We build welding cells for makers of frames, seats and exhausts, and want our own floor-standing six-axis arc welding robot arm.
The control cabinet, wire feeder and floor plates already exist.

1. Volume: 1,200 arms a year.
2. Reach: wrist centre at least 1.3 m from the vertical axis. The arm turns through at least 300° on its base, and the wrist bends at least 100° each way.
3. Load: 5 kg on the tool face, torch included, centred up to 100 mm out and 60 mm aside.
4. Speed: 120°/s on the three main axes, 280°/s on the three wrist axes.
5. Seam: the wire tip returns to a taught seam within 0.5 mm, from either side.
6. Access: the wrist, without its torch, passes an opening of 120 × 120 mm.
7. Floor: three M16 bolts, two of them 405 mm apart in 35 mm guide sleeves, the third centred 415 mm ahead. The base stays within 650 × 600 mm.
8. Mass: at most 260 kg with welding gear.
9. Tool face: ISO 9409-1-40-4-M6.
10. Cabinet: 230 V three-phase drives for six servo motors, 24 V for brakes and measuring, RS-422 for position.
11. Power loss: the arm holds its pose and remembers its position. Each joint can be freed by hand.
12. Surroundings: two shifts among weld spatter and grinding dust.
13. Service: the drives can be opened and repaired in our workshops. The wrist comes off as a unit with the arm on its floor plate.

Our works turns, mills, cuts gears, folds and welds sheet, paints and assembles. Foundries, forges, moulders, extruders, heat treaters, grinders, spring makers, board assemblers and bearing stockists all deliver to us.

**Design reasoning**

**What the load asks of each axis**

I take a 600 mm lower arm on a shoulder 150 mm ahead of the waist, and a wrist centre 720 mm ahead of the elbow and 120 mm above it. With the lower arm 70° forward, the reach is 150 + 564 + 730 = 1,444 mm.

The 5 kg load lies up to 194 mm from the bend axis: 49 N × 0.194 m = 9.5 N m, before the hand's own weight. Roll sees the same with the wrist bent. Turn sees 49 N × 0.06 m = 2.9 N m. I rate these axes at 16, 20 and 8 N m.

**Keeping weight away from the elbow**

Every kilogram at the elbow loads the shoulder with 5.5 N m. An elbow motor with its own gearbox, some 30 kg, would add about 165 N m. I put that drive at the shoulder instead. A 180 mm crank and a rod form a parallelogram with the lower arm, so the upper arm keeps its pitch when the shoulder moves.

The upper arm with its load is estimated at 42 kg and the lower arm at 23 kg. At 70° they ask (42 × 0.564 + 23 × 0.28) × 9.81 = about 300 N m. Two tension springs, each pulling 525 N at a lever of 150 mm, return 158 N m. The drive gives 420 N m in duty and 700 at peak. The crank's 300 N m in duty would hold all 42 kg at 300 / (42 × 9.81) = 0.73 m ahead of the elbow, as far out as the wrist, and their centre lies well short of that.

The price is folding. The rod's lever shrinks as arm and crank turn away from square: 65° off, it is 76 mm, and the crank's 450 N m peak puts 5.9 kN in the rod. The controller must hold that angle, and buffers back it up near 72°.

**One gear train, used three times**

Closed cycloidal reducers would have less play, but are exchanged whole. Spur gears in oil can be opened and repaired, and waist, shoulder and crank share one set: 20:112, 15:84 and 13:62, or 149.6 to 1. A 3,000 rpm motor then gives 120°/s, and its 3.18 N m becomes 476 N m before losses.

At 700 N m the last mesh carries 700 / 0.0775 = 9.0 kN, so it has module 2.5, 24 mm wide teeth and a 25° pressure angle. The gears are 16MnCr5, hobbed, case-hardened and ground. Contact stress is estimated at 1,180 MPa in duty, and a life test must confirm it.

The shafts stand on fixed centres, bored in one clamping with the dowel holes. Each mesh has 0.03 mm of play, and only the motors are shifted.

**A waist with cables through its middle**

A motor in the base would take the room that the cables need. I let motor and gears ride on the turntable and walk round a hollow gear bolted to the base. One crossed-roller bearing, 115 × 240 × 28, carries the tilting moment, and is greased through a line in the base's side.

Twisting the looms in their short riser would mean 170° in about 200 mm. Instead they share a sleeve that lies as a flat coil, 930 mm long, under the deck, and takes up the turn by bending. A strip that turns with the waist leads them up. Above, branches leave for the three main motors, and the rest passes through the lower arm and hangs in a loop behind the elbow.

**Shoulder and crank**

The lower arm swings between two gear housings. One drives it; the other turns the crank through a hub that passes through the arm's wall. Tapered rollers carry both output gears.

The crank's 84 mm seat must hold a brake stop of about 480 N m, which is 11.4 kN at its rim. A 22 × 14 key bears this with 11.4 kN / (7 × 17.5 mm) = 93 MPa in the iron. An M10 clamp screw keeps the key free of play.

**A slim wrist with its motors behind the elbow**

Three 1.4 kg motors at the wrist would load the elbow with 30 N m and widen the part that enters the workpiece. Behind the elbow they act as a counterweight. Roll uses two gear steps. Bend and turn use toothed belts, concentric shafts inside a 104 mm tube, bevel pairs and a spur train in each cheek of the fork. The wrist is 108 mm wide.

The ratios are 48.9, 57.2 and 29.6, so each wrist axis exceeds 280°/s by itself. Turn is coupled to bend, however. With a 60-tooth pulley like bend's, at 48 to 1, and bend at full speed the wrong way, motor 6 would leave turn only 375 − 280 = 95°/s. Turn's pulley therefore has 37 teeth, which leaves 608 − 280 = 328°/s, less 280 / 12 = 23 through its gears when roll runs against it too. With 37 teeth, a stock 177 mm belt fits the same motor distance as bend's 219 mm belt.

**Castings, bars and sheet**

At 1,200 a year, sand casting suits the hollow housings. Base, turntable and gear housings are grey iron. Lower arm and crank are ductile iron, since they are long levers and take shocks at the stops. Elbow housing, gear case and fork are A356, because their weight counts at the shoulder. Cores form the rooms that a pattern cannot; the joints are cast with stock and milled. Shafts, pins and sleeves are turned, and brackets and plates are laser-cut.

Bought parts include motors with brake and resolver, bearings, seals, belts, sockets, buffers, crash sensor and torch.

**Building and opening it**

The shoulder gearboxes are closed on the bench. One is bolted to the lower arm, and the other carries the arm's far side on its hub. The crank then slides over its key. Turntable, waist gears and bearing follow, and the whole is lowered into the base, warmed by 40 K. The upper arm comes next, then rod, looms, springs and bottom plate.

To remove the wrist, one slackens two clamping sleeves through plugged holes in the tube and takes out four M5 screws. Shafts, belts and motors stay in the arm, but bend and turn must be set to zero again.

**Check against the brief**

The changes named under 5 and 12 are still missing from the model below, and both hold up its release.

1. Volume: not shown yet. The processes suit it, but the machining and assembly hours of 1,200 arms must be set against the works' capacity.
2. Reach and travel: met, with 1,444 mm, 340° and ±115°.
3. Load: met on torque at full reach. Gear life is to be tested.
4. Speed: met, and turn keeps 305°/s even when bend and roll both run against it. Bend keeps 314 − 280 / 14.3 = 295°/s against roll.
5. Seam: missed on a reversal at full reach. The waist train's play is about 0.5 mrad, which is 0.7 mm at the wrist and more at the wire tip. The shoulder's train has the same play, and next to no load to close it when the lower arm stands upright. Roll's 0.74 mrad adds 0.3 mm at a wire tip 435 mm off its axis. Taught points should be approached from one side; repeatability that way is to be tested. A thin sprung wheel beside the waist's fixed gear must take up the last mesh's play, at some cost in tooth width, so the life test must run with the narrower teeth; what is left at the wire tip has to be measured. The last gears of shoulder and roll need such a wheel too. Still to be worked out are the wheels' seats, springs that overcome each axis's friction, and the width that the teeth can spare.
6. Access: met with the hand in line, at 108 mm across the fork and 104 mm over the tube.
7. Floor: met, with the given bolts and about 581 × 496 mm.
8. Mass: met by estimate, with 229 kg.
9. Tool face: met, with a 50 mm rim, a 25 mm recess, four M6 on a 40 mm circle and a 6 mm pin hole.
10. Cabinet: met, through two sockets on the base: six 230 V motors, 24 V for brakes and measuring board, and RS-422.
11. Power loss: met. Every motor has a brake, and a battery keeps the turn counters. No main axis asks more than 300 / 149.6 = 2 N m of its brake, which gives about 480 / 149.6 = 3.2 N m. Six keys free one brake each, from the cabinet or from a battery plugged on. The link must be propped first, or it drops. An engraved label round the keys says so, and shows which axis each one frees.
12. Surroundings: missed. Joints are sealed, which is to be tested, but the balance springs hang open, and their hooks work at about four fifths of their estimated fatigue limit. A cloth sleeve round the springs, held at both pins, must keep spatter out and a broken spring in; this has to be tested with a cut hook. Still to be worked out are a cloth that holds the 45 J of a stretched spring, and a cut that follows the pins from 330 to 452 mm apart and passes the right gear housing, which the springs clear by only 6 mm.
13. Service: met, but to open a main gearbox the arm must first be lifted off its base. The soft stop pins of the main axes bend in a runaway and must then be renewed.

design.py (build123d, millimetres) builds the pieces and their assembly, and ends with product, the parts list, where each made piece names the folder of its shop programs. Its other words: bodies: what moves as one, the first standing still; joins: how the copies of a body hold; joints: a tree, each at 0 in the pose drawn; loops: pins that close a linkage; couples: gears, screws, belts and cables; springs: their two ends; cables: drawn only; order: each copy with the way it comes from, and how far; show: about six seconds of the product at work; stands: false if it is held, hung or bolted down; mounted: what a wall, door or bench holds; yearly: how many are made in a year; spec: the ratings, loads, sizes and flows of such a product; drives: what moves each axis; tools: tool points with their payload; harnesses: wires and cables with their ends, holds and runs, cut to length; tolerances: datums, sizes and fits that matter, by piece. Part 1 of 5:

FILE: design.py
"""Each link is drawn about its own joint, with x to the rear, y along the shoulder axis and z up.
Turned pieces lie along z."""

import functools
import math
from typing import NamedTuple

from build123d import *


# ---------------------------------------------------------------- axes

SHOULDER_AHEAD, SHOULDER_HEIGHT = 150, 475
LOWER_ARM, TUBE_RISE, UPPER_ARM, FLANGE_OUT = 600, 120, 720, 85
CRANK = 180
POSE = {1: -8, 2: 0, 3: -7, 4: -20, 5: 50, 6: 13}
TRAVEL = {1: (-170, 170), 2: (-70, 70), 3: (-65, 70), 4: (-150, 150), 5: (-115, 115), 6: (-300, 300)}

# ---------------------------------------------------------------- shop standards

DRAFT, STOCK = 1.2, 3
SHRINK, PRESS, LIGHT_PRESS, TIGHT, SNUG, SLIP = 0.05, 0.03, 0.02, 0.012, 0.008, 0.04
SHIM, END_PLAY = 0.5, 0.3  # shims are picked from 0.2 to 0.8 to set their bearings
LEAD_IN, SEAL_RAMP = 0.5, 20
CLAMP_PLAY, FLOAT_PLAY = 0.02, 0.02  # in a slit clamp before it is tightened; round the outer ring of a floating bearing
TOOTH_PLAY, SET_PLAY = 0.015, 0.005  # off each tooth: on fixed centres; in the wrist, whose meshes are set one by one
MESH_SHIFT, MESH_SHIM = 0.3, 0.2  # a geared motor's shift; a bevel's shim
PITCH = {3: 0.5, 4: 0.7, 5: 0.8, 6: 1, 8: 1.25, 10: 1.5, 16: 1.5}
CLEARANCE = {3: 3.4, 4: 4.5, 5: 5.5, 6: 6.6, 8: 9, 10: 11}
COUNTERBORE = {4: 8, 5: 10, 6: 11, 8: 14, 10: 18}
CAP_HEAD = {3: 5.5, 4: 7, 5: 8.5, 6: 10, 8: 13, 10: 16}
BUTTON_HEAD = {3: 5.7, 4: 7.6, 5: 9.5, 6: 10.5, 8: 14}
DRILL_POINT, CLAMP_SLIT, KEYSEAT_CORNER = 140, 2, 2.1
# A round dowel locates a joint and a diamond pin clocks it. The diamond bears 0.05 of error in their distance, and 0.01 across
DIAMOND_PLAY, DIAMOND_LAND, DOWEL_POSITION = 0.02, 0.2, 0.04  # off its head; its lands, as a share of its diameter; the zone of each hole's axis
DIAMOND_COLLAR_D, DIAMOND_SEAT = 9, 1.5  # its collar lies in a seat of this depth, shut in by the joint
PAIR_POSITION = 0.02  # the zone where two round dowels lie close together
CENTRE = [(0, 0)]
WAY = {"+X": Vector(1, 0, 0), "-X": Vector(-1, 0, 0), "+Y": Vector(0, 1, 0), "-Y": Vector(0, -1, 0), "+Z": Vector(0, 0, 1), "-Z": Vector(0, 0, -1)}


# ---------------------------------------------------------------- plane geometry


def polar(radius, angle, about=(0, 0)):
    return about[0] + radius * math.cos(math.radians(angle)), about[1] + radius * math.sin(math.radians(angle))


def bolt_circle(diameter, count, first=0.0, about=(0, 0)):
    return [polar(diameter / 2, first + 360 * k / count, about) for k in range(count)]


def heading(a, b):
    return math.degrees(math.atan2(b[1] - a[1], b[0] - a[0]))


def triangle(a, from_a, b, from_b, hand=1):
    """The point at given distances from a and b, left (1) or right (-1) of the line from a to b."""
    span = math.dist(a, b)
    return polar(from_a, heading(a, b) + hand * math.degrees(math.acos((from_a**2 + span**2 - from_b**2) / (2 * from_a * span))), a)


def disc(diameter, about=(0, 0)):
    return [(*about, diameter / 2)]


def oblong(u0, u1, v0, v1, radius=0.0):
    return [(u1 - radius, v0 + radius, radius), (u1 - radius, v1 - radius, radius), (u0 + radius, v1 - radius, radius), (u0 + radius, v0 + radius, radius)]


def grown(circles, by):
    return [(u, v, r + by) for u, v, r in circles]


def wrap(circles):
    """An outline is a band laid anticlockwise round circles (u, v, radius); a negative radius is a hollow. Gives each arc's centre, radius, start and sweep."""
    normals = [heading(a, b) - math.degrees(math.acos((a[2] - b[2]) / math.dist(a[:2], b[:2]))) for a, b in zip(circles, circles[1:] + circles[:1])]
    return [((u, v), r, normals[k - 1], (normals[k] - normals[k - 1]) % 360 - 360 * (r < 0)) for k, (u, v, r) in enumerate(circles)]


def outline(circles):
    if len(circles) == 1:
        return Face(Wire.make_circle(circles[0][2], Plane(origin=circles[0][:2])))
    arcs = [[polar(r, start + sweep * k / 2, centre) for k in range(3)] for centre, r, start, sweep in wrap(circles)]
    edges = []
    for arc, following in zip(arcs, arcs[1:] + arcs[:1]):
        if math.dist(arc[0], arc[2]) > 1e-6:
            edges.append(Edge.make_three_point_arc(*arc))
        edges.append(Edge.make_line(arc[2], following[0]))
    return Face(Wire(edges))


def point(axis, level, spot=(0, 0)):
    """A level along an axis and a spot on the other two, taken in the order x, y, z."""
    coordinates = list(spot)
    coordinates.insert("XYZ".index(axis[-1]), level)
    return Vector(*coordinates)


def seat(up, level, spot=(0, 0), turn=0.0):
    """A place whose z points along up, and whose x lies at the angle turn in the plane of the spots."""
    return Plane(point(up, level, spot), x_dir=point(up, 0, polar(1, turn)), z_dir=WAY[up]).location


def side_y(side):
    return "+Y" if side > 0 else "-Y"


# ---------------------------------------------------------------- features


def prism(circles, axis, start, end, draft=0.0, edge=0.0):
    """An outline drawn out from one level to another, narrowing by the draft, with its far edge rounded."""
    face = {"X": Plane.YZ.offset(start), "Y": Plane.XZ.offset(-start), "Z": Plane.XY.offset(start)}[axis[-1]] * outline(circles)
    way = point(axis, end - start)
    if face.normal_at().dot(way) < 0:
        face = -face
    solid = Solid.extrude(face, way)
    if draft:
        walls = [f for f in solid.faces() if abs(f.normal_at().dot(way.normalized())) < 0.5]
        solid = solid.draft(walls, Plane(point(axis, start), z_dir=way), draft)
    return solid.fillet(edge, solid.faces().sort_by(Axis((0, 0, 0), way))[-1].edges()) if edge else solid


def pad(circles, axis, start, end, draft=0.0, edge=0.0, mode=Mode.ADD):
    add(prism(circles, axis, start, end, draft, edge), mode=mode)


def hollow_edges(solid):
    """The sharp inside corners of a casting, which its pattern rounds."""
    faces = {}
    for face in solid.faces():
        for edge in face.edges():
            faces.setdefault(edge, []).append(face.normal_at(edge @ 0.5))
    return [edge for edge, (a, *b) in faces.items() if b and a.dot(b[0]) < 0.97 and solid.is_inside(edge @ 0.5 + (a - b[0]).normalized() * 0.3)]


def spun(section):
    """A section of (radius, z) points turned about z."""
    return Solid.revolve(Face(Wire.make_polygon([(r, 0, z) for r, z in section])), 360, Axis.Z)


class Turned(NamedTuple):
    """A turned form: from start, steps of (diameter, z where it ends), outside and inside. Every outer corner is broken; ramps gives the depth of a seal's lead-in at a (diameter, z)."""

    start: float
    outside: list
    inside: list = []
    edge: float = LEAD_IN
    ramps: dict = {}

    def section(self):
        def run(steps):
            starts = [self.start] + [z for _, z in steps]
            return [(d / 2, z) for (d, end), begin in zip(steps, starts) for z in (begin, end)]

        corners, section = run(self.outside) + run(self.inside or [(0, self.outside[-1][1])])[::-1], []
        for k, here in enumerate(corners):
            back, on = Vector(corners[k - 1]) - Vector(here), Vector(corners[(k + 1) % len(corners)]) - Vector(here)
            size = round(min(self.edge, back.length / 3, on.length / 3), 1)
            broken = here[0] > 0 and on.cross(back).Z > 0 and size >= 0.2
            ramp = self.ramps.get((2 * here[0], here[1]))
            across, along_z = (ramp, round(ramp / math.tan(math.radians(SEAL_RAMP)), 1)) if ramp else (size, size)
            section += [tuple(Vector(here) + way.normalized() * (across if way.X else along_z))[:2] for way in (back, on)] if broken else [here]
        return section


class Flat(NamedTuple):
    """An open face, milled over an outline; a round island may stay, which is a spigot if it fits something."""

    note: str
    up: str
    shape: list
    top: float
    floor: float
    island: float = 0
    spigot: bool = False

    def solids(self):
        room = prism(grown(self.shape, 2), self.up, self.floor, self.top)
        r, high = self.island / 2, abs(self.top - self.floor)
        crown = [(r, high - LEAD_IN), (r - LEAD_IN, high)] if self.spigot else [(r, high)]
        return [room - seat(self.up, self.floor) * spun([(0, 0), (r, 0), *crown, (0, high)]) if r else room]


class Pocket(NamedTuple):
    """A recess with upright walls. A round one may keep an island, and have a lead-in at its mouth."""

    note: str
    up: str
    shape: list
    top: float
    floor: float
    island: float = 0
    lead: float = 0

    def solids(self):
        room, r = prism(self.shape, self.up, self.floor, self.top), self.shape[0][2]
        if self.lead:
            room += seat(self.up, self.top) * spun([(0, 0), (r + self.lead, 0), (r, -self.lead), (0, -self.lead)])
        return [room - prism(disc(self.island), self.up, self.floor, self.top) if self.island else room]


def zero_mark(up, level, angle, radii, about=(0, 0), wide=3.2, deep=2):
    """A radial notch; it lines up with its twin across the joint when the axis stands at zero"""
    return Pocket("zero mark", up, [(*polar(r, angle, about), wide / 2) for r in radii], level, level - deep * sum(WAY[up]))


fine_mark = functools.partial(zero_mark, wide=2.2, deep=0.8)


class Holes(NamedTuple):
    """Round holes. kind: drill, spotface, ream, sink (for a countersunk screw of size d), tap, recess (milled) or seat (bored to a fit)."""

    kind: str
    note: str
    up: str
    spots: list
    d: float
    top: float
    floor: float
    through: bool = False

    def pilot(self):
        """Diameter and full depth of the drilled hole."""
        depth = abs(self.top - self.floor)
        if self.kind == "tap":
            return round(self.d - PITCH[self.d], 1), depth + (0 if self.through else 2.5 * PITCH[self.d])
        if self.kind == "ream":
            return round(self.d - 0.2, 1), depth + (0 if self.through else 1)
        return CLEARANCE[self.d] if self.kind == "sink" else self.d, depth

    def mouth(self):
        return {"sink": 2.24 * self.d + 0.2, "seat": self.d + 2 * LEAD_IN, "ream": 0 if self.through else self.d + 0.6}.get(self.kind, 0)

    def solids(self):
        (core, deep), depth = self.pilot(), abs(self.top - self.floor)
        r, rim = (core if self.kind == "sink" else self.d) / 2, self.mouth() / 2
        pointed = self.kind in ("drill", "ream", "tap") and not self.through
        section = [(0, 0), *([(rim, 0), (r, r - rim)] if rim else [(r, 0)]), (r, -depth)]
        section += [(core / 2, -depth), (core / 2, -deep)] if deep > depth else []
        tool = spun([*section, (0, -deep - pointed * core / 2 / math.tan(math.radians(DRILL_POINT / 2)))])
        return [seat(self.up, self.top, spot) * tool for spot in self.spots]


def collar_seats(up, spots, face):
    return Holes("spotface", "collar of the diamond pin", up, spots, DIAMOND_COLLAR_D + 1, face, face - DIAMOND_SEAT * sum(WAY[up]))


def counterbored(note, up, spots, size, top, head, floor):
    return [Holes("spotface", note + " heads", up, spots, COUNTERBORE[size], top, head), Holes("drill", note, up, spots, CLEARANCE[size], head, floor, True)]


def machine(cuts):
    for cut in cuts:
        add(cut.solids(), mode=Mode.SUBTRACT)


class Key(NamedTuple):
    """A DIN 6885 parallel key on a shaft, with its middle at z. Form A has round ends; form B has square ones, and is pressed in between the corners of a P9 keyseat."""

    width: float
    height: float
    length: float
    sunk: float
    shaft: float
    z: float
    form: str = "A"

    def shape(self, z):
        if self.form == "B":
            return oblong(-self.width / 2, self.width / 2, z - self.length / 2, z + self.length / 2)
        return [(0, z + way * (self.length - self.width) / 2, self.width / 2) for way in (-1, 1)]

    def keyseat(self, shoulder=0):
        """shoulder: the diameter of a step that the keyseat's end runs into."""
        u, v = (self.width - LIGHT_PRESS) / 2, self.length / 2 + KEYSEAT_CORNER
        shape = oblong(-u, u, self.z - v, self.z + v, KEYSEAT_CORNER) if self.form == "B" else self.shape(self.z)
        return Pocket("keyseat", "+X", shape, max(self.shaft, shoulder) / 2 + 0.5, self.shaft / 2 - self.sunk)

    def reach(self):
        return self.shaft / 2 - self.sunk + self.height + 0.3

    def keyway(self):
        return oblong(0, self.reach(), -self.width / 2, self.width / 2)


def flank_angle(radius, pitch_radius, thickness, pressure_angle=20):
    """Half the angle, in radians, of an involute tooth at a radius."""
    pressure = math.radians(pressure_angle)
    roll = math.acos(min(1, pitch_radius * math.cos(pressure) / radius))
    return thickness / 2 / pitch_radius + math.tan(pressure) - pressure - math.tan(roll) + roll


class Gear(NamedTuple):
    """A spur gear, case-hardened, with ground flanks."""

    module: float
    teeth: int
    shift: float = 0
    pressure: float = 20
    play: float = TOOTH_PLAY

    @property
    def tip(self):
        return self.module * (self.teeth + 2 + 2 * self.shift)

    def gaps(self):
        """The ring that hob and grinder take away; a tooth stands on +x."""
        pitch, tip, pressure = self.module * self.teeth / 2, self.tip / 2 + 0.05, math.radians(self.pressure)
        root = self.tip / 2 - 2.25 * self.module
        foot = max(root, pitch * math.cos(pressure))
        thickness = self.module * (math.pi / 2 + 2 * self.shift * math.tan(pressure)) - self.play
        shares = (0, 0.08, 0.28, 0.6, 1) if self.teeth < 40 else (0, 0.45, 1)
        flank = [(r, math.degrees(flank_angle(r, pitch, thickness, self.pressure))) for r in (root, *(foot + share * (tip - foot) for share in shares))]
        step, edges = 360 / self.teeth, []
        for k in range(self.teeth):
            rise, fall = ([polar(r, k * step + way * angle) for r, angle in flank] for way in (-1, 1))
            edges += [Edge.make_line(*rise[:2])] if foot > root else []
            edges += [Edge.make_three_point_arc(*rise[i : i + 3]) for i in range(1, len(shares), 2)]
            edges += [Edge.make_line(rise[-1], fall[-1])]
            edges += [Edge.make_three_point_arc(*fall[i : i - 3 : -1]) for i in range(len(shares), 1, -2)]
            edges += [Edge.make_line(fall[1], fall[0])] if foot > root else []
            edges += [Edge.make_line(fall[0], polar(root, (k + 1) * step - flank[0][1]))]
        return Face(Wire.make_circle(tip + 1), [Wire(edges)])


def centres(a, b):
    return a.module * (a.teeth + b.teeth) / 2


def cut_teeth(gear, start, end):
    extrude(Pos(0, 0, start) * gear.gaps(), end - start, dir=(0, 0, 1), mode=Mode.SUBTRACT)


def meshed(gear, spot, turn, mate, mate_spot):
    """The angle at which a mate stands, so that its teeth lie in the gaps of a gear that stands at turn."""
    line = heading(spot, mate_spot)
    step = 360 / mate.teeth
    return (line + 180 + step / 2 + (line - turn) * gear.teeth / mate.teeth + step / 2) % step - step / 2


class Bevel(NamedTuple):
    """A straight bevel gear with stub teeth, its cone's apex at the origin, lapped with its mate; milled instead of generated"""

    teeth: int
    mate: int
    face: float
    module: float = 2

    @property
    def cone(self):
        return math.atan2(self.teeth, self.mate)

    @property
    def toe(self):
        """The size of the teeth's small end, as a share of the large end."""
        return 1 - self.face / (self.module * math.hypot(self.teeth, self.mate) / 2)

    def heel(self, height):
        """Radius and z on the back cone, so many modules above the pitch circle."""
        return self.module * (self.teeth / 2 + height * math.cos(self.cone)), self.module * (self.mate / 2 - height * math.sin(self.cone))

    def flank(self):
        """One side of the gap that lies on +x, from root to tip at the large end."""
        pitch, points = self.heel(0)[0] / math.cos(self.cone), []
        for height in (-1, -0.75, -0.5, -0.25, 0, 0.25, 0.5, 0.75, 0.95):
            r, z = self.heel(height)
            angle = math.pi / self.teeth - flank_angle(pitch + height * self.module, pitch, self.module * math.pi / 2 - SET_PLAY) / math.cos(self.cone)
            points.append(Vector(r * math.cos(angle), r * math.sin(angle), z))
        return points

    def rim(self, back=None):
        """The blank's section from the tips' small end, over the back cone, to the back face."""
        r, z = self.heel(0.8)
        back = back or self.heel(-1)[1] + 0.3
        return [(r * self.toe, z * self.toe), (r, z), (r, z + 0.3), (r - (back - z - 0.3) / math.tan(self.cone), back)]


def cut_bevel_teeth(bevel):
    middle, crest = (Vector(r, 0, z) for r, z in (bevel.heel(0), bevel.heel(1.2)))
    ends = []
    for share in (bevel.toe - 0.12, 1.04):
        *left, top = (p * (share * middle.dot(middle) / p.dot(middle)) for p in (*bevel.flank(), crest))
        right = [Vector(p.X, -p.Y, p.Z) for p in left[::-1]]
        ends.append(Wire([Edge.make_spline(left), Edge.make_line(left[-1], top), Edge.make_line(top, right[0]), Edge.make_spline(right), Edge.make_line(right[-1], left[0])]))
    gap = Solid.make_loft(ends, ruled=True)
    with PolarLocations(0, bevel.teeth, 180 / bevel.teeth):
        add(gap, mode=Mode.SUBTRACT)


# ---------------------------------------------------------------- gear trains of axes 1 to 3
# Levels count from the lower arm's middle plane; the waist's train is the same, raised by WAIST_LIFT.
# The shafts lie on fixed centres: in each casting, seats and dowel holes are bored in one clamping. Every mesh has 0.03 of play.
# A 20 degree mesh then bears 0.04 of boring error and run-out together. An output mesh bears 0.032, which is kept for its run-out of 0.027 at most:
# its bores are measured before assembly, and the second shaft is picked from tooth thicknesses 0.01 apart. Only the motors are shifted, from outside.

MOTOR_PINION, MAIN_IDLER, FIRST_WHEEL = Gear(1, 20), Gear(1, 64), Gear(1, 112)
FIRST_PINION, SECOND_WHEEL = Gear(1.5, 15, 0.3), Gear(1.5, 84, -0.3)
SECOND_PINION, OUTPUT_WHEEL = Gear(2.5, 13, 0.25, 25), Gear(2.5, 62, -0.25, 25)
SHAFT_END, HUB_END, COVER_BACK, JOINT, BOSS_END = 57, 62, 70, 80, 91
OUTPUT_TEETH, SECOND_TEETH, FIRST_TEETH = (81, 105), (106.5, 120.5), (123.5, 131.5)
LOW_STEP, HIGH_STEP, INNER_BOSS, HOUSING_FACE, MOTOR_FACE = 105.5, 122, 133, 153, 155
PINION_START, WAIST_LIFT = JOINT + 0.5, 27
OUTPUT_D, OUTPUT_BORE, OUTPUT_END, HUB_D = 76.2, 40, 116, 90
OUTPUT_PILOT, CUP_SEAT, CUP_WIDE = OUTPUT_D + PRESS - TIGHT, 105.5, 13.5
OUTPUT_BOLTS, OUTPUT_DOWELS = bolt_circle(58, 8, 22.5), bolt_circle(58, 2)
HUB_SHOULDER, HUB_SPIGOT = 52, OUTPUT_D - SLIP
FIRST_KEY, SECOND_KEY = Key(5, 5, 8, 3, 15, 127.5), Key(8, 7, 14, 4, 24, 113.5)

OUTPUT_GEAR = Turned(SHAFT_END, [(OUTPUT_D + PRESS, OUTPUT_TEETH[0]), (OUTPUT_WHEEL.tip, OUTPUT_TEETH[1]), (56, OUTPUT_END)], [(OUTPUT_BORE, OUTPUT_END)])
OUTPUT_GEAR_CUTS = [
    Pocket("bearing shoulder", "-Z", disc(130), OUTPUT_TEETH[0], BOSS_END, OUTPUT_D + PRESS),
    Pocket("relief round the shoulder", "-Z", disc(130), BOSS_END, BOSS_END + 2, 85),
    Holes("tap", "hub screws", "-Z", OUTPUT_BOLTS, 8, SHAFT_END, SHAFT_END + 18),
    Holes("ream", "hub dowels", "-Z", OUTPUT_DOWELS, 8, SHAFT_END, SHAFT_END + 11),
]
FIRST_SHAFT = Turned(JOINT - 8, [(12, JOINT), (16, LOW_STEP), (FIRST_PINION.tip, HIGH_STEP), (15 + PRESS, INNER_BOSS), (12, INNER_BOSS + 8)])
SECOND_SHAFT = Turned(JOINT - 12, [(17 + TIGHT, JOINT), (23, PINION_START), (SECOND_PINION.tip, LOW_STEP), (24 + SHRINK, HIGH_STEP), (23, INNER_BOSS), (17 + TIGHT, INNER_BOSS + 12)])
FIRST_WHEEL_BLANK = Turned(HIGH_STEP, [(30, FIRST_TEETH[0]), (FIRST_WHEEL.tip, FIRST_TEETH[1])], [(15, FIRST_TEETH[1])])
SECOND_WHEEL_BLANK = Turned(LOW_STEP, [(44, SECOND_TEETH[0]), (SECOND_WHEEL.tip, SECOND_TEETH[1])], [(24, SECOND_TEETH[1])])
SEAL_RING = Turned(HUB_SHOULDER, [(HUB_D, HUB_END - SHIM)], [(OUTPUT_D, HUB_END - SHIM)], ramps={(HUB_D, HUB_SHOULDER): 2})
# A main idler's pin is plain. A wrist idler's is eccentric, and is turned with a hexagon key between both its mates, before the cover goes on.
IDLER_WIDE, IDLER_SHANK, IDLER_THROW, IDLER_KEY = 8, 7, 0.15, 4
IDLER_FOOT, IDLER_NECK, IDLER_HEAD = -11, -1.2, IDLER_WIDE + 0.8
IDLER_PIN = Turned(IDLER_FOOT, [(IDLER_SHANK + 0.4, IDLER_NECK), (8, IDLER_WIDE), (11, IDLER_HEAD)])
MAIN_IDLER_PIN = IDLER_PIN._replace(outside=[(IDLER_SHANK + LIGHT_PRESS, IDLER_NECK), *IDLER_PIN.outside[1:]])
IDLER_PIN_PILOT = Holes("drill", "key socket", "+Z", CENTRE, IDLER_KEY, IDLER_HEAD, IDLER_HEAD - IDLER_KEY - 1)


def idler_blank(gear):
    return Turned(0, [(gear.tip, IDLER_WIDE)], [(19, 1), (22 - TIGHT, IDLER_WIDE)], 0.3)


def turned(form, cuts=(), teeth=(), key=None):
    """A turned piece with its milled features, its rows of (gear, from, to) and its keyway."""
    with BuildPart() as piece:
        add(spun(form.section()))
        machine(cuts)
        for row in teeth:
            cut_teeth(*row)
        if key:
            pad(key.keyway(), "Z", form.start, form.inside[0][1], mode=Mode.SUBTRACT)
    return piece.part


def make_output_gear():
    return turned(OUTPUT_GEAR, OUTPUT_GEAR_CUTS, [(OUTPUT_WHEEL, *OUTPUT_TEETH)])


def make_first_shaft():
    return turned(FIRST_SHAFT, [FIRST_KEY.keyseat()], [(FIRST_PINION, LOW_STEP, HIGH_STEP)])


def make_second_shaft():
    return turned(SECOND_SHAFT, [SECOND_KEY.keyseat()], [(SECOND_PINION, PINION_START, LOW_STEP)])


def make_first_wheel():
    return turned(FIRST_WHEEL_BLANK, teeth=[(FIRST_WHEEL, *FIRST_TEETH)], key=FIRST_KEY)


def make_second_wheel():
    return turned(SECOND_WHEEL_BLANK, teeth=[(SECOND_WHEEL, *SECOND_TEETH)], key=SECOND_KEY)


def make_main_idler():
    return turned(idler_blank(MAIN_IDLER), teeth=[(MAIN_IDLER, 0, IDLER_WIDE)])


def make_idler_pin():
    with BuildPart() as pin:
        add(spun(IDLER_PIN.section()))
        with BuildSketch(Plane.XY.offset(IDLER_FOOT)):
            Circle(IDLER_SHANK)
            with Locations((IDLER_THROW, 0)):
                Circle((IDLER_SHANK + LIGHT_PRESS) / 2, mode=Mode.SUBTRACT)
        extrude(amount=IDLER_NECK - IDLER_FOOT, mode=Mode.SUBTRACT)
        machine([IDLER_PIN_PILOT])
        with BuildSketch(Plane.XY.offset(IDLER_HEAD)):
            RegularPolygon((IDLER_KEY + SLIP) / 2, 6, major_radius=False)
        extrude(amount=-IDLER_KEY, mode=Mode.SUBTRACT)
    return pin.part


def make_main_idler_pin():
    return turned(MAIN_IDLER_PIN)


def make_seal_ring():
    return turned(SEAL_RING)


# ---------------------------------------------------------------- servo motors


class Motor(NamedTuple):
    """A square servo motor; its mounting face is at z = 0 and its shaft points to -z."""

    side: float
    length: float
    pilot: float
    circle: float
    screw: int
    shaft: float
    reach: float = 33
    flange: float = 9

    def bolts(self, about=(0, 0), turn=0):
        return bolt_circle(self.circle, 4, 45 + turn, about)

    def room(self, part):
        """Outside, bore and levels of a part inside the case"""
        outside, bore, low, high = {"stator": (0.8, 0.5, 0.12, 0.56), "brake": (0.75, 0.3, 0.64, 0.8), "resolver": (0.6, 0.35, 0.84, 0.95)}[part]
        return round(outside * self.side), round(bore * self.side), round(low * self.length), round(high * self.length)


MAIN_MOTOR, WRIST_MOTOR = Motor(80, 150, 70, 90, 6, 17), Motor(60, 140, 50, 70, 5, 8)
SOCKET_HIGH, BELT_PLAY = 6, 1.5
MOTOR_O_RING = {MAIN_MOTOR: 50, WRIST_MOTOR: 34}  # bores, with a cord of 2
MOTOR_SOCKETS = {
    MAIN_MOTOR: {"power": seat("+X", MAIN_MOTOR.side / 2, (-15, 132), -90), "resolver": seat("+X", MAIN_MOTOR.side / 2, (15, 132), -90)},
    WRIST_MOTOR: {"power": seat("+Z", WRIST_MOTOR.length, (4, -13)), "resolver": seat("+Z", WRIST_MOTOR.length, (4, 13))},
}


def make_motor_case(motor, geared):
    """A geared motor has an O-ring in its pilot; one for a belt has slots in its flange."""
    half, notch = motor.side / 2, CAP_HEAD[motor.screw] + 1.5
    with BuildPart() as case:
        pad(oblong(-half, half, -half, half, 5), "Z", 0, motor.length, edge=2)
        for quarter in range(4):
            corner = motor.bolts()[0][0] - notch / 2
            add(Rot(0, 0, 90 * quarter) * prism(oblong(corner, half + 9, corner, half + 9, notch / 2), "Z", motor.flange, motor.length), mode=Mode.SUBTRACT)
        for level in (motor.room("stator")[2], motor.room("stator")[3], motor.room("brake")[3]):  # seams between shields, frame and end cap
            add(prism(disc(2 * motor.side), "Z", level, level + 1) - prism(oblong(0.6 - half, half - 0.6, 0.6 - half, half - 0.6), "Z", level, level + 1), mode=Mode.SUBTRACT)
        if motor is WRIST_MOTOR:  # flutes along the frame
            with BuildSketch(Plane.XY.offset(motor.room("stator")[2] + 3)):
                with PolarLocations(half, 4):
                    with GridLocations(0, 11, 1, 3):
                        Circle(1.5)
            extrude(amount=motor.room("brake")[3] - motor.room("stator")[2] - 5, mode=Mode.SUBTRACT)
        cap_screws = bolt_circle(0.8 * motor.side, 4, 45) if motor is MAIN_MOTOR else [(u, v) for u in (-24, 24) for v in (-12, 12)]
        add([prism(disc(7, spot), "Z", motor.length - 2, motor.length) for spot in cap_screws], mode=Mode.SUBTRACT)
        add([seat("+Z", motor.length - 2, spot) * spun([(0, 0), (2.8, 0), (2.8, 0.6), (1.5, 1.7), (0, 1.7)]) for spot in cap_screws])
        for u, v in motor.bolts():
            slot = [(u, v + way * BELT_PLAY, CLEARANCE[motor.screw - 1] / 2) for way in (-1, 1)]
            pad(disc(CLEARANCE[motor.screw], (u, v)) if geared else slot, "Z", 0, motor.flange, mode=Mode.SUBTRACT)
        add(spun(Turned(-3, [(motor.pilot - SLIP, 1)]).section()))
        add([place * spun(Turned(0, [(16, SOCKET_HIGH)]).section()) for place in MOTOR_SOCKETS[motor].values()])
        for part in ("stator", "brake", "resolver"):
            outside, _, low, high = motor.room(part)
            pad(disc(outside), "Z", low, high, mode=Mode.SUBTRACT)
        pad(disc(motor.shaft + 0.1), "Z", -3, motor.room("resolver")[3], mode=Mode.SUBTRACT)
        if geared:
            r = MOTOR_O_RING[motor] / 2
            add(spun([(r - 0.2, -3), (r + 2.4, -3), (r + 2.4, -1.4), (r - 0.2, -1.4)]), mode=Mode.SUBTRACT)
    return case.part


def make_motor_ring(motor, part):
    outside, bore, low, high = motor.room(part)
    return turned(Turned(low, [(outside, high)], [(bore, high)]))


def make_motor_rotor(motor, pinion=None):
    steps = [(pinion.tip, 12 - motor.reach)] if motor is MAIN_MOTOR else [(pinion.tip, -12)] if pinion else []
    start = -23 if pinion and motor is WRIST_MOTOR else -motor.reach
    teeth = [(pinion, start, steps[0][1])] if pinion else []
    for part in ("stator", "brake", "resolver"):
        _, bore, low, high = motor.room(part)
        steps += [(motor.shaft, low + 0.2), (bore - 1, high - 0.2)]
    flat = [] if pinion else [Pocket("flat", "+X", oblong(-4, 4, start, -4), motor.shaft / 2, motor.shaft / 2 - 0.5)]
    return turned(Turned(start, steps, edge=0.3), flat, teeth)


def motor_seat(motor, up, spot, face, through, turn=0, belted=False):
    """Pilot, shaft hole and threads for a motor. It is shifted in its wide pilot, to the least play of its pinion or to its belt's tension, and then tightened."""
    inward, deep = -sum(WAY[up]), 13
    return [
        Holes("recess", "pinion passage", up, [spot], 38 if belted else 24, face, through, True),
        Holes("seat", "motor pilot", up, [spot], motor.pilot + 2 * (BELT_PLAY if belted else MESH_SHIFT), face, face + 3.1 * inward),
        Holes("tap", "motor screws", up, motor.bolts(spot, turn), motor.screw - belted, face, through if belted else face + deep * inward, belted),
    ]


def shaft_seats(up, first, second, face, play=0.0):
    """Blind seats, relieved under the inner rings. The first shaft's ball bearing slides into its seat; the second shaft's outer ring is pressed."""
    inward, cuts = -sum(WAY[up]), []
    for name, spot, d, relief, wide in (("first", first, 28 + FLOAT_PLAY, 23, 8), ("second", second, 40 - TIGHT, 33, 12)):
        floor = face + (wide + play) * inward
        cuts += [Holes("seat", name + " shaft bearing", up, [spot], d, face, floor), Holes("recess", name + " shaft relief", up, [spot], relief, floor, floor + inward)]
    return cuts


# ---------------------------------------------------------------- base

BASE_R, BASE_TOP, BASE_WALL = 208, 157, 8
TAIL_END, TAIL_HALF, TAIL_LOW, TAIL_SLOPE = 324, 124, 103, 10.5
FOOT_TOP, FOOT_BOSS = 28, 38
SIDE_FEET, FOOT_BOSS_D = oblong(20, 220, -248, 248, 12), 32
FRONT_FOOT = [(-150, 95, 10), (-208, 93, 12), (-205, 0, 40), (-208, -93, 12), (-150, -95, 10)]
GUIDED_BOLTS, FRONT_BOLT = [(190, -202.5), (190, 202.5)], (-225, 0)  # M16 floor bolts, two through 35 H8 guide sleeves
DECK_LOW, DECK_TOP, WAIST_SEAT, WAIST_TOP = 42, 50, 54, 82
WEB_LOW, WEB_TOP, WEB_R, GEAR_BOSS_R = 37, 51, 114, 51  # the web under the fixed gear's boss takes the 10 kN of its one pinion
WAIST_BORE, WAIST_OUTSIDE = 115, 240  # a crossed-roller ring with the sizes and bolt circles of an RU178
WAIST_SPIGOT_D, WAIST_SEAT_D = WAIST_BORE + LIGHT_PRESS, WAIST_OUTSIDE - PRESS
OUTER_RING_BOLTS = bolt_circle(210, 12, 15)
# The ring is greased through a line from a nipple on the base's right side. A V-ring on its rim keeps dust from its own seals, and lets spent grease out
GREASE_LEVEL, GREASE_SOCKET_D, GREASE_LINE_LONG, V_RING_TRACK, V_RING_WIDE = 65, 10, 88, 84, 8
PLATE_LEVEL = 6
PLATE_BOLTS = [polar(189, a) for a in (90, 150, 210, 270)] + [(190, -143), (190, 143), (307, -107), (307, 107)]
WINDOW_Z, WINDOW_HALF = 51, 33
PANEL_BOLTS = [(y, WINDOW_Z + way * (WINDOW_HALF + 6)) for y in (-90, 0, 90) for way in (-1, 1)]
# Board and battery hang under a tray on the connector plate, and draw out with it
TRAY_TOP, STANDOFF_D, STANDOFF_LONG = 82, 5.4, 8
BOARD_AT, BOARD_LEVEL, BOARD_SIZE, BOARD_THICK = (256, -29), TRAY_TOP - STANDOFF_LONG, (76, 110), 1.6
BOARD_HOLES = [(x, y) for x in (-33, 33) for y in (-50, 50)]
BOARD_BOLTS = [(BOARD_AT[0] + x, BOARD_AT[1] + y) for x, y in BOARD_HOLES]
BATTERY_AT, BATTERY_LUGS = (260, 56), [(-36, 0), (36, 0)]
BATTERY_BOLTS = [(BATTERY_AT[0] + x, BATTERY_AT[1]) for x, _ in BATTERY_LUGS]
# Six keys above the signal socket release one brake each, for as long as they are held
RELEASE_AT, RELEASE_KEY_D, RELEASE_DEEP = (-35, 71), 8, 10
RELEASE_KEYS, RELEASE_BOLTS = [(14 * (k - 2.5), 0) for k in range(6)], [(-44, 0), (44, 0)]
RELEASE_HOLES = {d: [(RELEASE_AT[0] + u, RELEASE_AT[1]) for u, _ in spots] for d, spots in ((RELEASE_KEY_D, RELEASE_KEYS), (CLEARANCE[3], RELEASE_BOLTS))}
EARTH_BOLT, EARTH_LEVEL, UNDER_PAD = (250, 108), 60, 38
BASE_CLIP = (178, 0)
# Axes 1 to 3 each end on a padded pin of tough steel. It holds the drive's peak, bends at about 21 kN to take up a runaway, and is then renewed
STOP_D, STOP_LONG, STOP_SLEEVE_D, STOP_SLEEVE_LONG = 20, 66, 30, 16
STOP_PIN = Turned(0, [(STOP_D + PRESS, STOP_LONG)], edge=1)
WAIST_STOP, STOP_BOSS, STOP_FOOT, STOP_UNDER, STOP_SIGHT = (-160, 0), 54, 16, 9, (0, 68)  # met at 171 degrees


def base_plan(inset=0.0):
    corner = 16
    return [(0, 0, BASE_R - 2 - inset), *((TAIL_END + STOCK - corner, side * (TAIL_HALF - corner), corner - inset) for side in (-1, 1))]


def under_tail_roof(solid, drop=0.0):
    slope = math.radians(TAIL_SLOPE)
    return solid.split(Plane((TAIL_END, 0, TAIL_LOW - drop), z_dir=(math.sin(slope), 0, math.cos(slope))), Keep.BOTTOM)


@functools.cache
def base_core():
    """The room under the deck and in the tail, with the connector window"""
    with BuildPart() as core:
        add(under_tail_roof(prism(base_plan(BASE_WALL + 1), "Z", -STOCK, 150, DRAFT), BASE_WALL))
        pad(disc(2 * BASE_R - 7), "Z", DECK_LOW, BASE_TOP, mode=Mode.SUBTRACT)
        pad(oblong(0, 120, -BASE_R, BASE_R), "Z", DECK_LOW, BASE_TOP, mode=Mode.SUBTRACT)
        add(spun([(37, DECK_LOW), (42, WEB_LOW), (WEB_R, WEB_LOW), (WEB_R + 18, DECK_LOW)]), mode=Mode.SUBTRACT)
        for spots, d, level in ((PLATE_BOLTS, 23, PLATE_LEVEL), ([EARTH_BOLT], 16, EARTH_LEVEL), ([BASE_CLIP], 24, UNDER_PAD)):
            add([prism(disc(d, spot), "Z", level - 2, BASE_TOP) for spot in spots], mode=Mode.SUBTRACT)
        pad([(*WAIST_STOP, 25), (-BASE_R, 0, 25)], "Z", DECK_LOW, STOP_UNDER, 2, mode=Mode.SUBTRACT)
        pad(oblong(-88, 88, WINDOW_Z - WINDOW_HALF, WINDOW_Z + WINDOW_HALF, 6), "X", TAIL_END - 14, TAIL_END + 12)
        add(prism(oblong(TAIL_END - 30, TAIL_END + 30, -108, 108, 6), "Z", -STOCK, WINDOW_Z + 46, DRAFT).split(Plane.YZ.offset(TAIL_END)))
    return core.part


@functools.cache
def base_shape():
    with BuildPart() as shape:
        tail = under_tail_roof(prism(base_plan(), "Z", -STOCK, 220, DRAFT))
        add(tail.fillet(6, tail.faces().sort_by(Axis.Z)[-1].edges()))
        split(bisect_by=Plane.XY.offset(BASE_TOP - 2), keep=Keep.BOTTOM)
        pad(disc(2 * BASE_R), "Z", -STOCK, BASE_TOP, DRAFT, 2)
        for foot in (SIDE_FEET, FRONT_FOOT):
            pad(foot, "Z", -STOCK, FOOT_TOP, 3, 4)
        boss, ring = SHAFT_END + WAIST_LIFT + 6, WAIST_SEAT + 6  # the well for the oil pan
        hub = [(0, boss), (44, boss), (GEAR_BOSS_R - 2, boss - 16), (GEAR_BOSS_R, WEB_TOP + 3), (GEAR_BOSS_R + 3, WEB_TOP)]
        well = [*hub, (91, WEB_TOP), (94, ring), (127, ring), (130, DECK_TOP)]
        add(spun([*well, (BASE_R - 18, DECK_TOP), (BASE_R - 13, DECK_TOP + 5), (BASE_R - 10.5, BASE_TOP), (0, BASE_TOP)]), mode=Mode.SUBTRACT)
        fillet(hollow_edges(shape.solid()), 4)
        pad(disc(46, WAIST_STOP), "Z", DECK_TOP - 1, STOP_BOSS, 3)
        add([prism(disc(FOOT_BOSS_D, spot), "Z", FOOT_TOP - 2, FOOT_BOSS + 2, 3, 4) for spot in (*GUIDED_BOLTS, FRONT_BOLT)])
    return shape.part


STOP_KNOCK_OUT = Holes("drill", "for driving out the stop", "-Z", [WAIST_STOP], 6.6, STOP_UNDER, STOP_BOSS, True)
BASE_CUTS = [
    Flat("floor face", "-Z", oblong(-246, TAIL_END + 4, -249, 249, 12), -STOCK, 0),
    Holes("drill", "front floor bolt", "-Z", [FRONT_BOLT], 17.5, 0, FOOT_BOSS + 2, True),
    Holes("seat", "guide sleeves", "-Z", GUIDED_BOLTS, 35, 0, 12),
    Holes("spotface", "bottom plate bosses", "-Z", PLATE_BOLTS, 25, 0, PLATE_LEVEL),
    Holes("tap", "bottom plate screws", "-Z", PLATE_BOLTS, 5, PLATE_LEVEL, PLATE_LEVEL + 10),
    *counterbored("fixed gear screws", "-Z", OUTPUT_BOLTS, 8, DECK_LOW, SHAFT_END + WAIST_LIFT - 15, SHAFT_END + WAIST_LIFT + 6),
    *counterbored("outer ring screws", "-Z", OUTER_RING_BOLTS, 8, WEB_LOW, DECK_LOW + 2, WAIST_SEAT + 6),
    Holes("spotface", "earth boss", "-Z", [EARTH_BOLT], 17, EARTH_LEVEL - 2, EARTH_LEVEL),
    Holes("tap", "earth screw", "-Z", [EARTH_BOLT], 5, EARTH_LEVEL, EARTH_LEVEL + 12),
    Holes("spotface", "clip pad", "-Z", [BASE_CLIP], 25, UNDER_PAD - 2, UNDER_PAD),
    Holes("tap", "clip screw", "-Z", [BASE_CLIP], 5, UNDER_PAD, DECK_TOP, True),
    Flat("gear boss", "+Z", disc(92), SHAFT_END + WAIST_LIFT + 6, SHAFT_END + WAIST_LIFT + 2),
    Holes("recess", "cable way", "+Z", CENTRE, OUTPUT_BORE, SHAFT_END + WAIST_LIFT + 2, DECK_LOW, True),
    Holes("seat", "fixed gear pilot", "+Z", CENTRE, OUTPUT_PILOT, SHAFT_END + WAIST_LIFT + 2, SHAFT_END + WAIST_LIFT),
    Pocket("waist bearing seat", "+Z", disc(WAIST_SEAT_D), WAIST_SEAT + 6, WAIST_SEAT, 170, lead=2),
    Holes("ream", "fixed gear dowels", "+Z", OUTPUT_DOWELS, 8.05, SHAFT_END + WAIST_LIFT, SHAFT_END + WAIST_LIFT - 10),  # with room, since the pilot alone centres the gear
    STOP_KNOCK_OUT,
    Holes("ream", "waist stop", "+Z", [WAIST_STOP], STOP_D, STOP_BOSS, STOP_UNDER, True),
    zero_mark("+Z", BASE_TOP, 0, (BASE_R - 9, BASE_R), deep=3),
    Holes("spotface", "floor bolt washers", "+Z", [*GUIDED_BOLTS, FRONT_BOLT], FOOT_BOSS_D, FOOT_BOSS + 2, FOOT_BOSS),
    Holes("drill", "floor bolts", "+Z", GUIDED_BOLTS, 17.5, FOOT_BOSS, 12, True),
    Holes("tap", "connector plate screws", "+X", PANEL_BOLTS, 5, TAIL_END, TAIL_END - 10),
    Holes("tap", "sight hole for the stop", "-X", [STOP_SIGHT], 16, 1 - BASE_R, 14 - BASE_R, True),
    Holes("drill", "grease line", "+Y", [(0, GREASE_LEVEL)], GREASE_SOCKET_D + 1, BASE_R - 1, BASE_R - 14, True),
]


def casting(shape, core, cuts):
    with BuildPart() as piece:
        add(shape)
        if core:
            add(core, mode=Mode.SUBTRACT)
        machine(cuts)
    return piece.part


def make_base():
    return casting(base_shape(), base_core(), BASE_CUTS)


def make_stop_pin():
    return turned(STOP_PIN)


class Blank(NamedTuple):
    """A piece cut from sheet: its outline, the outlines of its holes, and its thickness."""

    shape: list
    holes: list
    thick: float


def cut_from_sheet(blank, cuts=()):
    with BuildPart() as piece:
        with BuildSketch():
            add(outline(blank.shape))
            add([outline(hole) for hole in blank.holes], mode=Mode.SUBTRACT)
        extrude(amount=blank.thick)
        machine(cuts)
    return piece.part


POWER_SOCKET_Y, SIGNAL_SOCKET_Y, SOCKET_LEVEL = 32, -60, -9
POWER_SOCKET_BOLTS = [(u, v) for u in (-46, 46) for v in (-16, 16)]
SIGNAL_SOCKET_BOLTS = bolt_circle(36, 4, 45)
BOTTOM_PLATE = Blank(base_plan(BASE_WALL + 2.5), [disc(5.5, spot) for spot in PLATE_BOLTS], 2)
GLIDE_LINER = Blank(disc(344), [], 0.5)  # self-adhesive film, on which the trunk's coil slides dry
CONNECTOR_PLATE = Blank(
    oblong(-104, 104, -45, 45, 5),
    [
        *(disc(5.5, (y, z - WINDOW_Z)) for y, z in PANEL_BOLTS),
        oblong(POWER_SOCKET_Y - 40, POWER_SOCKET_Y + 40, SOCKET_LEVEL - 18, SOCKET_LEVEL + 18, 3),
        *(disc(4.5, (POWER_SOCKET_Y + u, SOCKET_LEVEL + v)) for u, v in POWER_SOCKET_BOLTS),
        disc(24, (SIGNAL_SOCKET_Y, SOCKET_LEVEL)),
        *(disc(3.4, (SIGNAL_SOCKET_Y + u, SOCKET_LEVEL + v)) for u, v in SIGNAL_SOCKET_BOLTS),
        *(disc(d, (y, z - WINDOW_Z)) for d, spots in RELEASE_HOLES.items() for y, z in spots),
    ],
    2,
)
# The label lies round the keys, under the screws of their strip; its long end bears the warning
RELEASE_LABEL = Blank(oblong(-49, 135, -6.5, 13, 2), [disc(d, spot) for d, spots in ((RELEASE_KEY_D, RELEASE_KEYS), (CLEARANCE[3], RELEASE_BOLTS)) for spot in spots], 0.5)


def make_bottom_plate():
    return cut_from_sheet(BOTTOM_PLATE)


def make_glide_liner():
    return cut_from_sheet(GLIDE_LINER)


def make_connector_plate():
    return cut_from_sheet(CONNECTOR_PLATE)


class Angle(NamedTuple):
    """Sheet with one bend: its foot lies on z = 0 and runs along y, and its upright stands on y = 0."""

    wide: float
    thick: float
    foot: float
    upright: float
    holes: list
    cuts: list = []

    @property
    def radius(self):
        return 1.5 * self.thick


def bent(angle):
    t, r = angle.thick, angle.radius + angle.thick
    section = [(angle.foot, 0, 0), (angle.foot, t, 0), (r, r, -angle.radius), (t, angle.upright, 0), (0, angle.upright, 0), (r, r, r)]
    with BuildPart() as piece:
        pad(section, "X", -angle.wide / 2, angle.wide / 2)
        add([prism(hole, "Z", 0, t) for hole in angle.holes], mode=Mode.SUBTRACT)
        machine(angle.cuts)
    return piece.part


TRAY_CUTS = [Holes("drill", "brake release", "-Y", [(-y, TRAY_TOP - z) for y, z in spots], d, 0, 2, True) for d, spots in RELEASE_HOLES.items()]
BOARD_TRAY = Angle(168, 2, 112, 17.5, [disc(STANDOFF_D, (-y, TAIL_END - x)) for x, y in BOARD_BOLTS + BATTERY_BOLTS], TRAY_CUTS)
HUB_SHIM, ROLL_SHIM = Blank(disc(85), [disc(76.6)], SHIM), Blank(disc(77), [disc(70.4)], SHIM)


def make_board_tray():
    return bent(BOARD_TRAY)


def make_hub_shim():
    return cut_from_sheet(HUB_SHIM)

def make_roll_shim():
    return cut_from_sheet(ROLL_SHIM)


def make_measurement_board():
    u, v = (size / 2 for size in BOARD_SIZE)
    return cut_from_sheet(Blank(oblong(-u, u, -v, v), [disc(3.2, spot) for spot in BOARD_HOLES], BOARD_THICK))


# ---------------------------------------------------------------- turntable and waist gearbox

TABLE_R, TABLE_LOW, TABLE_TOP, TABLE_DECK = 212, INNER_BOSS + WAIST_LIFT, 210, 16
PAN_R, PAN_FLANGE_R, PAN_LOW, PAN_EYE, PAN_FLOOR = 171, 193, 85, 89, 102  # the floor carries the whole tilting moment
WAIST_MOTOR_AT, WELL_MARGIN = (-156, 0), 3.5
WAIST_FIRST = triangle((0, 0), 108, WAIST_MOTOR_AT, centres(MOTOR_PINION, FIRST_WHEEL))
WAIST_SECOND = triangle((0, 0), centres(SECOND_PINION, OUTPUT_WHEEL), WAIST_FIRST, centres(FIRST_PINION, SECOND_WHEEL))
INNER_RING_TURN = heading((0, 0), WAIST_SECOND) + 15
INNER_RING_BOLTS = bolt_circle(139, 12, INNER_RING_TURN)
PAN_BOLTS, PAN_DOWELS = bolt_circle(371, 12, 15), bolt_circle(371, 2, -90)
FOOT_BOLTS_X, FOOT_DOWELS_X, FOOT_Y = (-110, -10, 85), (-70, 50), 116
FOOT_BOLTS = [(x, side * FOOT_Y) for x in FOOT_BOLTS_X for side in (-1, 1)]
FOOT_DOWELS = [(x, side * FOOT_Y) for x in FOOT_DOWELS_X for side in (-1, 1)]
BRACKET_WIDE, BRACKET_THICK, BRACKET_FOOT, BRACKET_BOLT, BRACKET_PITCH, BRACKET_OVER = 40, 5, 36, 27, 22, 14
POST_X, POST_CLAMP, STAND_AT, STAND_CLAMP = 13, 32, (-86, 33), 160
POST_BOLTS = [(POST_X + BRACKET_BOLT, side * BRACKET_PITCH / 2) for side in (-1, 1)]
STAND_BOLTS = [(STAND_AT[0] + side * BRACKET_PITCH / 2, STAND_AT[1] + BRACKET_BOLT) for side in (-1, 1)]
WAIST_FILLER, WAIST_DIP = (-55, -45), (90, -40)  # the second lies over bare floor, for the dipstick and for drawing off the oil
STOP_LUG, STOP_LUG_LOW = oblong(134, 169, -10, 10, 4), 71
# A strip hangs from the post down axis 1 and reaches out under the deck. The trunk is clipped to its foot, so its upright stretch is not twisted
GUIDE_LOW, GUIDE_SCREW, GUIDE_CLIP, GUIDE_TIE = PLATE_LEVEL + 3, 17, -54, DECK_LOW + 4
GUIDE_HOLES = [(0, TABLE_TOP + height - GUIDE_LOW) for height in (GUIDE_SCREW, POST_CLAMP)]
GUIDE_CUTS = [Holes("drill", "post screws", "-Y", GUIDE_HOLES, CLEARANCE[5], 0, 3, True), Holes("tap", "clip screw", "-Z", [(0, POST_X - GUIDE_CLIP)], 5, 0, 3, True)]
CABLE_GUIDE = Angle(16, 3, POST_X - GUIDE_CLIP + 20, GUIDE_HOLES[1][1] + 9, [], GUIDE_CUTS)
CABLE_TUBE = Turned(0, [(OUTPUT_BORE + PRESS, 20), (42, 86)], [(35, 86)], 0.8, {(42, 86): 1.5})
# A boot on the deck roofs the tube and its seal. It closes round post, strip and both looms, which go in through its slits; sealant shuts these
BOOT_R, BOOT_CROWN_R, BOOT_HIGH, BOOT_WALL, BOOT_SLIT, BOOT_BUSH_D = 46, 29, 12, 4, 1, 8
BOOT_BOLTS, BOOT_LOOMS = bolt_circle(74, 3, 60), {-10: 14.5, 10: 12.5}
BOOT_POST_WIDE, BOOT_HOLE_D = BRACKET_WIDE - 2.5, BOOT_BUSH_D - 0.4  # moulded under size, to grip


def motor_well(margin):
    half = MAIN_MOTOR.side / 2 + margin
    return oblong(WAIST_MOTOR_AT[0] - half, WAIST_MOTOR_AT[0] + half, -half, half, 7 + margin)


@functools.cache
def turntable_shape():
    low, deck = TABLE_LOW - STOCK, TABLE_TOP - TABLE_DECK
    with BuildPart() as shape:
        pad(disc(2 * TABLE_R), "Z", low, TABLE_TOP + STOCK, DRAFT, 10)
        pad(disc(2 * PAN_R + 8), "Z", low, deck, 2, 6, Mode.SUBTRACT)
        pad(disc(116, (WAIST_MOTOR_AT[0] + 6, 0)), "Z", deck + 1, TABLE_LOW + 2, 2)
        for spot, d in ((WAIST_FIRST, 44), (WAIST_SECOND, 62)):
            pad(disc(d, spot), "Z", deck + 1, low, 2)
        pad(motor_well(9), "Z", deck + 1, MOTOR_FACE + WAIST_LIFT - 8, 2)
        pad(motor_well(1), "Z", TABLE_TOP + STOCK, MOTOR_FACE + WAIST_LIFT + STOCK, 2, mode=Mode.SUBTRACT)
    return shape.part


TURNTABLE_CUTS = [
    Flat("pan joint", "-Z", disc(2 * TABLE_R), TABLE_LOW - STOCK, TABLE_LOW),
    *shaft_seats("-Z", WAIST_FIRST, WAIST_SECOND, TABLE_LOW, END_PLAY),
    Holes("tap", "pan screws", "-Z", PAN_BOLTS, 6, TABLE_LOW, TABLE_LOW + 14),
    Holes("ream", "pan dowels", "-Z", PAN_DOWELS, 6, TABLE_LOW, TABLE_LOW + 9),
    collar_seats("-Z", PAN_DOWELS[1:], TABLE_LOW),
    zero_mark("-Z", TABLE_LOW, 0, (TABLE_R - 8, TABLE_R + 2)),
    *counterbored("housing screws", "-Z", FOOT_BOLTS, 10, TABLE_TOP - TABLE_DECK, TABLE_TOP - TABLE_DECK + 1.5, TABLE_TOP),
    Flat("deck", "+Z", disc(2 * TABLE_R), TABLE_TOP + STOCK, TABLE_TOP),
    Pocket("motor well", "+Z", motor_well(WELL_MARGIN), TABLE_TOP, MOTOR_FACE + WAIST_LIFT),
    *motor_seat(MAIN_MOTOR, "+Z", WAIST_MOTOR_AT, MOTOR_FACE + WAIST_LIFT, TABLE_LOW + 2),
    Holes("recess", "cable tube passage", "+Z", CENTRE, 46, TABLE_TOP, TABLE_TOP - TABLE_DECK, True),
    Holes("seat", "cable tube seal", "+Z", CENTRE, 55, TABLE_TOP, TABLE_TOP - 10),
    Holes("ream", "housing dowels", "+Z", FOOT_DOWELS, 6, TABLE_TOP, TABLE_TOP - 7),
    collar_seats("+Z", FOOT_DOWELS[2:], TABLE_TOP),
    Holes("tap", "bracket screws", "+Z", POST_BOLTS + STAND_BOLTS, 6, TABLE_TOP, TABLE_TOP - 9),
    Holes("tap", "boot screws", "+Z", BOOT_BOLTS, 5, TABLE_TOP, TABLE_TOP - 9),
    Holes("tap", "oil plugs", "+Z", [WAIST_FILLER, WAIST_DIP], 16, TABLE_TOP, TABLE_TOP - TABLE_DECK, True),
]


def make_turntable():
    return casting(turntable_shape(), None, TURNTABLE_CUTS)


@functools.cache
def oil_pan_shape():
    top, boss, ring = TABLE_LOW + STOCK, JOINT + WAIST_LIFT + STOCK, WAIST_TOP - 6
    track = [(115, PAN_LOW), (117, WAIST_TOP), (129, WAIST_TOP), (131, PAN_LOW)]
    outside = [(52, PAN_EYE), (53, ring), (86, ring), (89, PAN_LOW), *track, (PAN_R - 1, PAN_LOW), (PAN_R + 6, PAN_FLOOR)]
    outside += [(PAN_R + 7.5, TABLE_LOW - 11), (PAN_FLANGE_R - 0.5, TABLE_LOW - 11), (PAN_FLANGE_R, top)]
    inside = [(PAN_R + 1, top), (PAN_R - 1, PAN_FLOOR + 4), (PAN_R - 5, PAN_FLOOR), (85, PAN_FLOOR), (82, boss), (38, boss), (37, PAN_EYE)]
    with BuildPart() as shape:
        add(spun(outside + inside))
        for spot, d in ((WAIST_FIRST, 44), (WAIST_SECOND, 62)):
            pad(disc(d, spot), "Z", PAN_FLOOR - 1, boss, 3)
        pad(STOP_LUG, "Z", PAN_LOW + 1, STOP_LUG_LOW, 2)
    return shape.part


OIL_PAN_CUTS = [
    Flat("joint face", "+Z", disc(2 * PAN_FLANGE_R), TABLE_LOW + STOCK, TABLE_LOW),
    Flat("bearing bosses", "+Z", disc(262), JOINT + WAIST_LIFT + STOCK, JOINT + WAIST_LIFT),
    *shaft_seats("+Z", WAIST_FIRST, WAIST_SECOND, JOINT + WAIST_LIFT),
    Holes("recess", "fixed gear passage", "+Z", CENTRE, 82, JOINT + WAIST_LIFT, PAN_LOW, True),
    Holes("seat", "oil seal", "+Z", CENTRE, 95.25, JOINT + WAIST_LIFT, JOINT + WAIST_LIFT - 10),
    Holes("ream", "dowels", "+Z", PAN_DOWELS, 6, TABLE_LOW, TABLE_LOW - 11, True),
    Flat("spigot end", "-Z", disc(176), WAIST_TOP - 6, WAIST_TOP - 3),
    Flat("waist bearing face", "-Z", disc(178), WAIST_TOP - 3, WAIST_TOP, WAIST_SPIGOT_D, True),
    Pocket("V-ring track", "-Z", disc(264), WAIST_TOP, V_RING_TRACK, 226),
    Holes("tap", "inner ring screws", "-Z", INNER_RING_BOLTS, 8, WAIST_TOP, WAIST_TOP + 15),
    *counterbored("flange screws", "-Z", PAN_BOLTS, 6, TABLE_LOW - 11, TABLE_LOW - 9, TABLE_LOW),
]


def make_oil_pan():
    return casting(oil_pan_shape(), None, OIL_PAN_CUTS)


def make_cable_tube():
    return turned(CABLE_TUBE)


def make_cable_boot():
    r, wall, high = BOOT_CROWN_R, BOOT_WALL, BOOT_HIGH
    with BuildPart() as boot:
        with BuildSketch(Plane.XZ) as section:
            Polygon((r - wall, 0), (BOOT_R, 0), (BOOT_R - 0.5, wall), (r, wall), (r - 2, high), (0, high), (0, high - wall), (r - wall - 2, high - wall), align=None)
            fillet([corner for corner in section.vertices() if corner.X > 0 and corner.Y > 0], 1.5)
        revolve(axis=Axis.Z)
        with BuildSketch():
            add(outline(oblong(POST_X, BOOT_R, -BOOT_POST_WIDE / 2, BOOT_POST_WIDE / 2)))
            add(outline(oblong(POST_X - CABLE_GUIDE.thick, BOOT_R, -CABLE_GUIDE.wide / 2, CABLE_GUIDE.wide / 2)))
            for y, d in BOOT_LOOMS.items():
                with Locations((0, y)):
                    Circle(d / 2)
                    Rectangle(BOOT_R, BOOT_SLIT, align=(Align.MIN, Align.CENTER))
        extrude(amount=high, mode=Mode.SUBTRACT)
        add([prism(disc(BOOT_HOLE_D, spot), "Z", 0, wall) for spot in BOOT_BOLTS], mode=Mode.SUBTRACT)
    return boot.part


def cable_bracket(*heights):
    """An angle whose upright carries a loom clamp"""
    holes = [disc(CLEARANCE[6], (side * BRACKET_PITCH / 2, BRACKET_BOLT)) for side in (-1, 1)]
    thread = Holes("tap", "clamp screw", "-Y", [(0, height) for height in heights], 5, 0, BRACKET_THICK, True)
    return Angle(BRACKET_WIDE, BRACKET_THICK, BRACKET_FOOT, max(heights) + BRACKET_OVER, holes, [thread])


def make_cable_guide():
    return bent(CABLE_GUIDE)


def make_cable_post():
    return bent(cable_bracket(GUIDE_SCREW, POST_CLAMP))
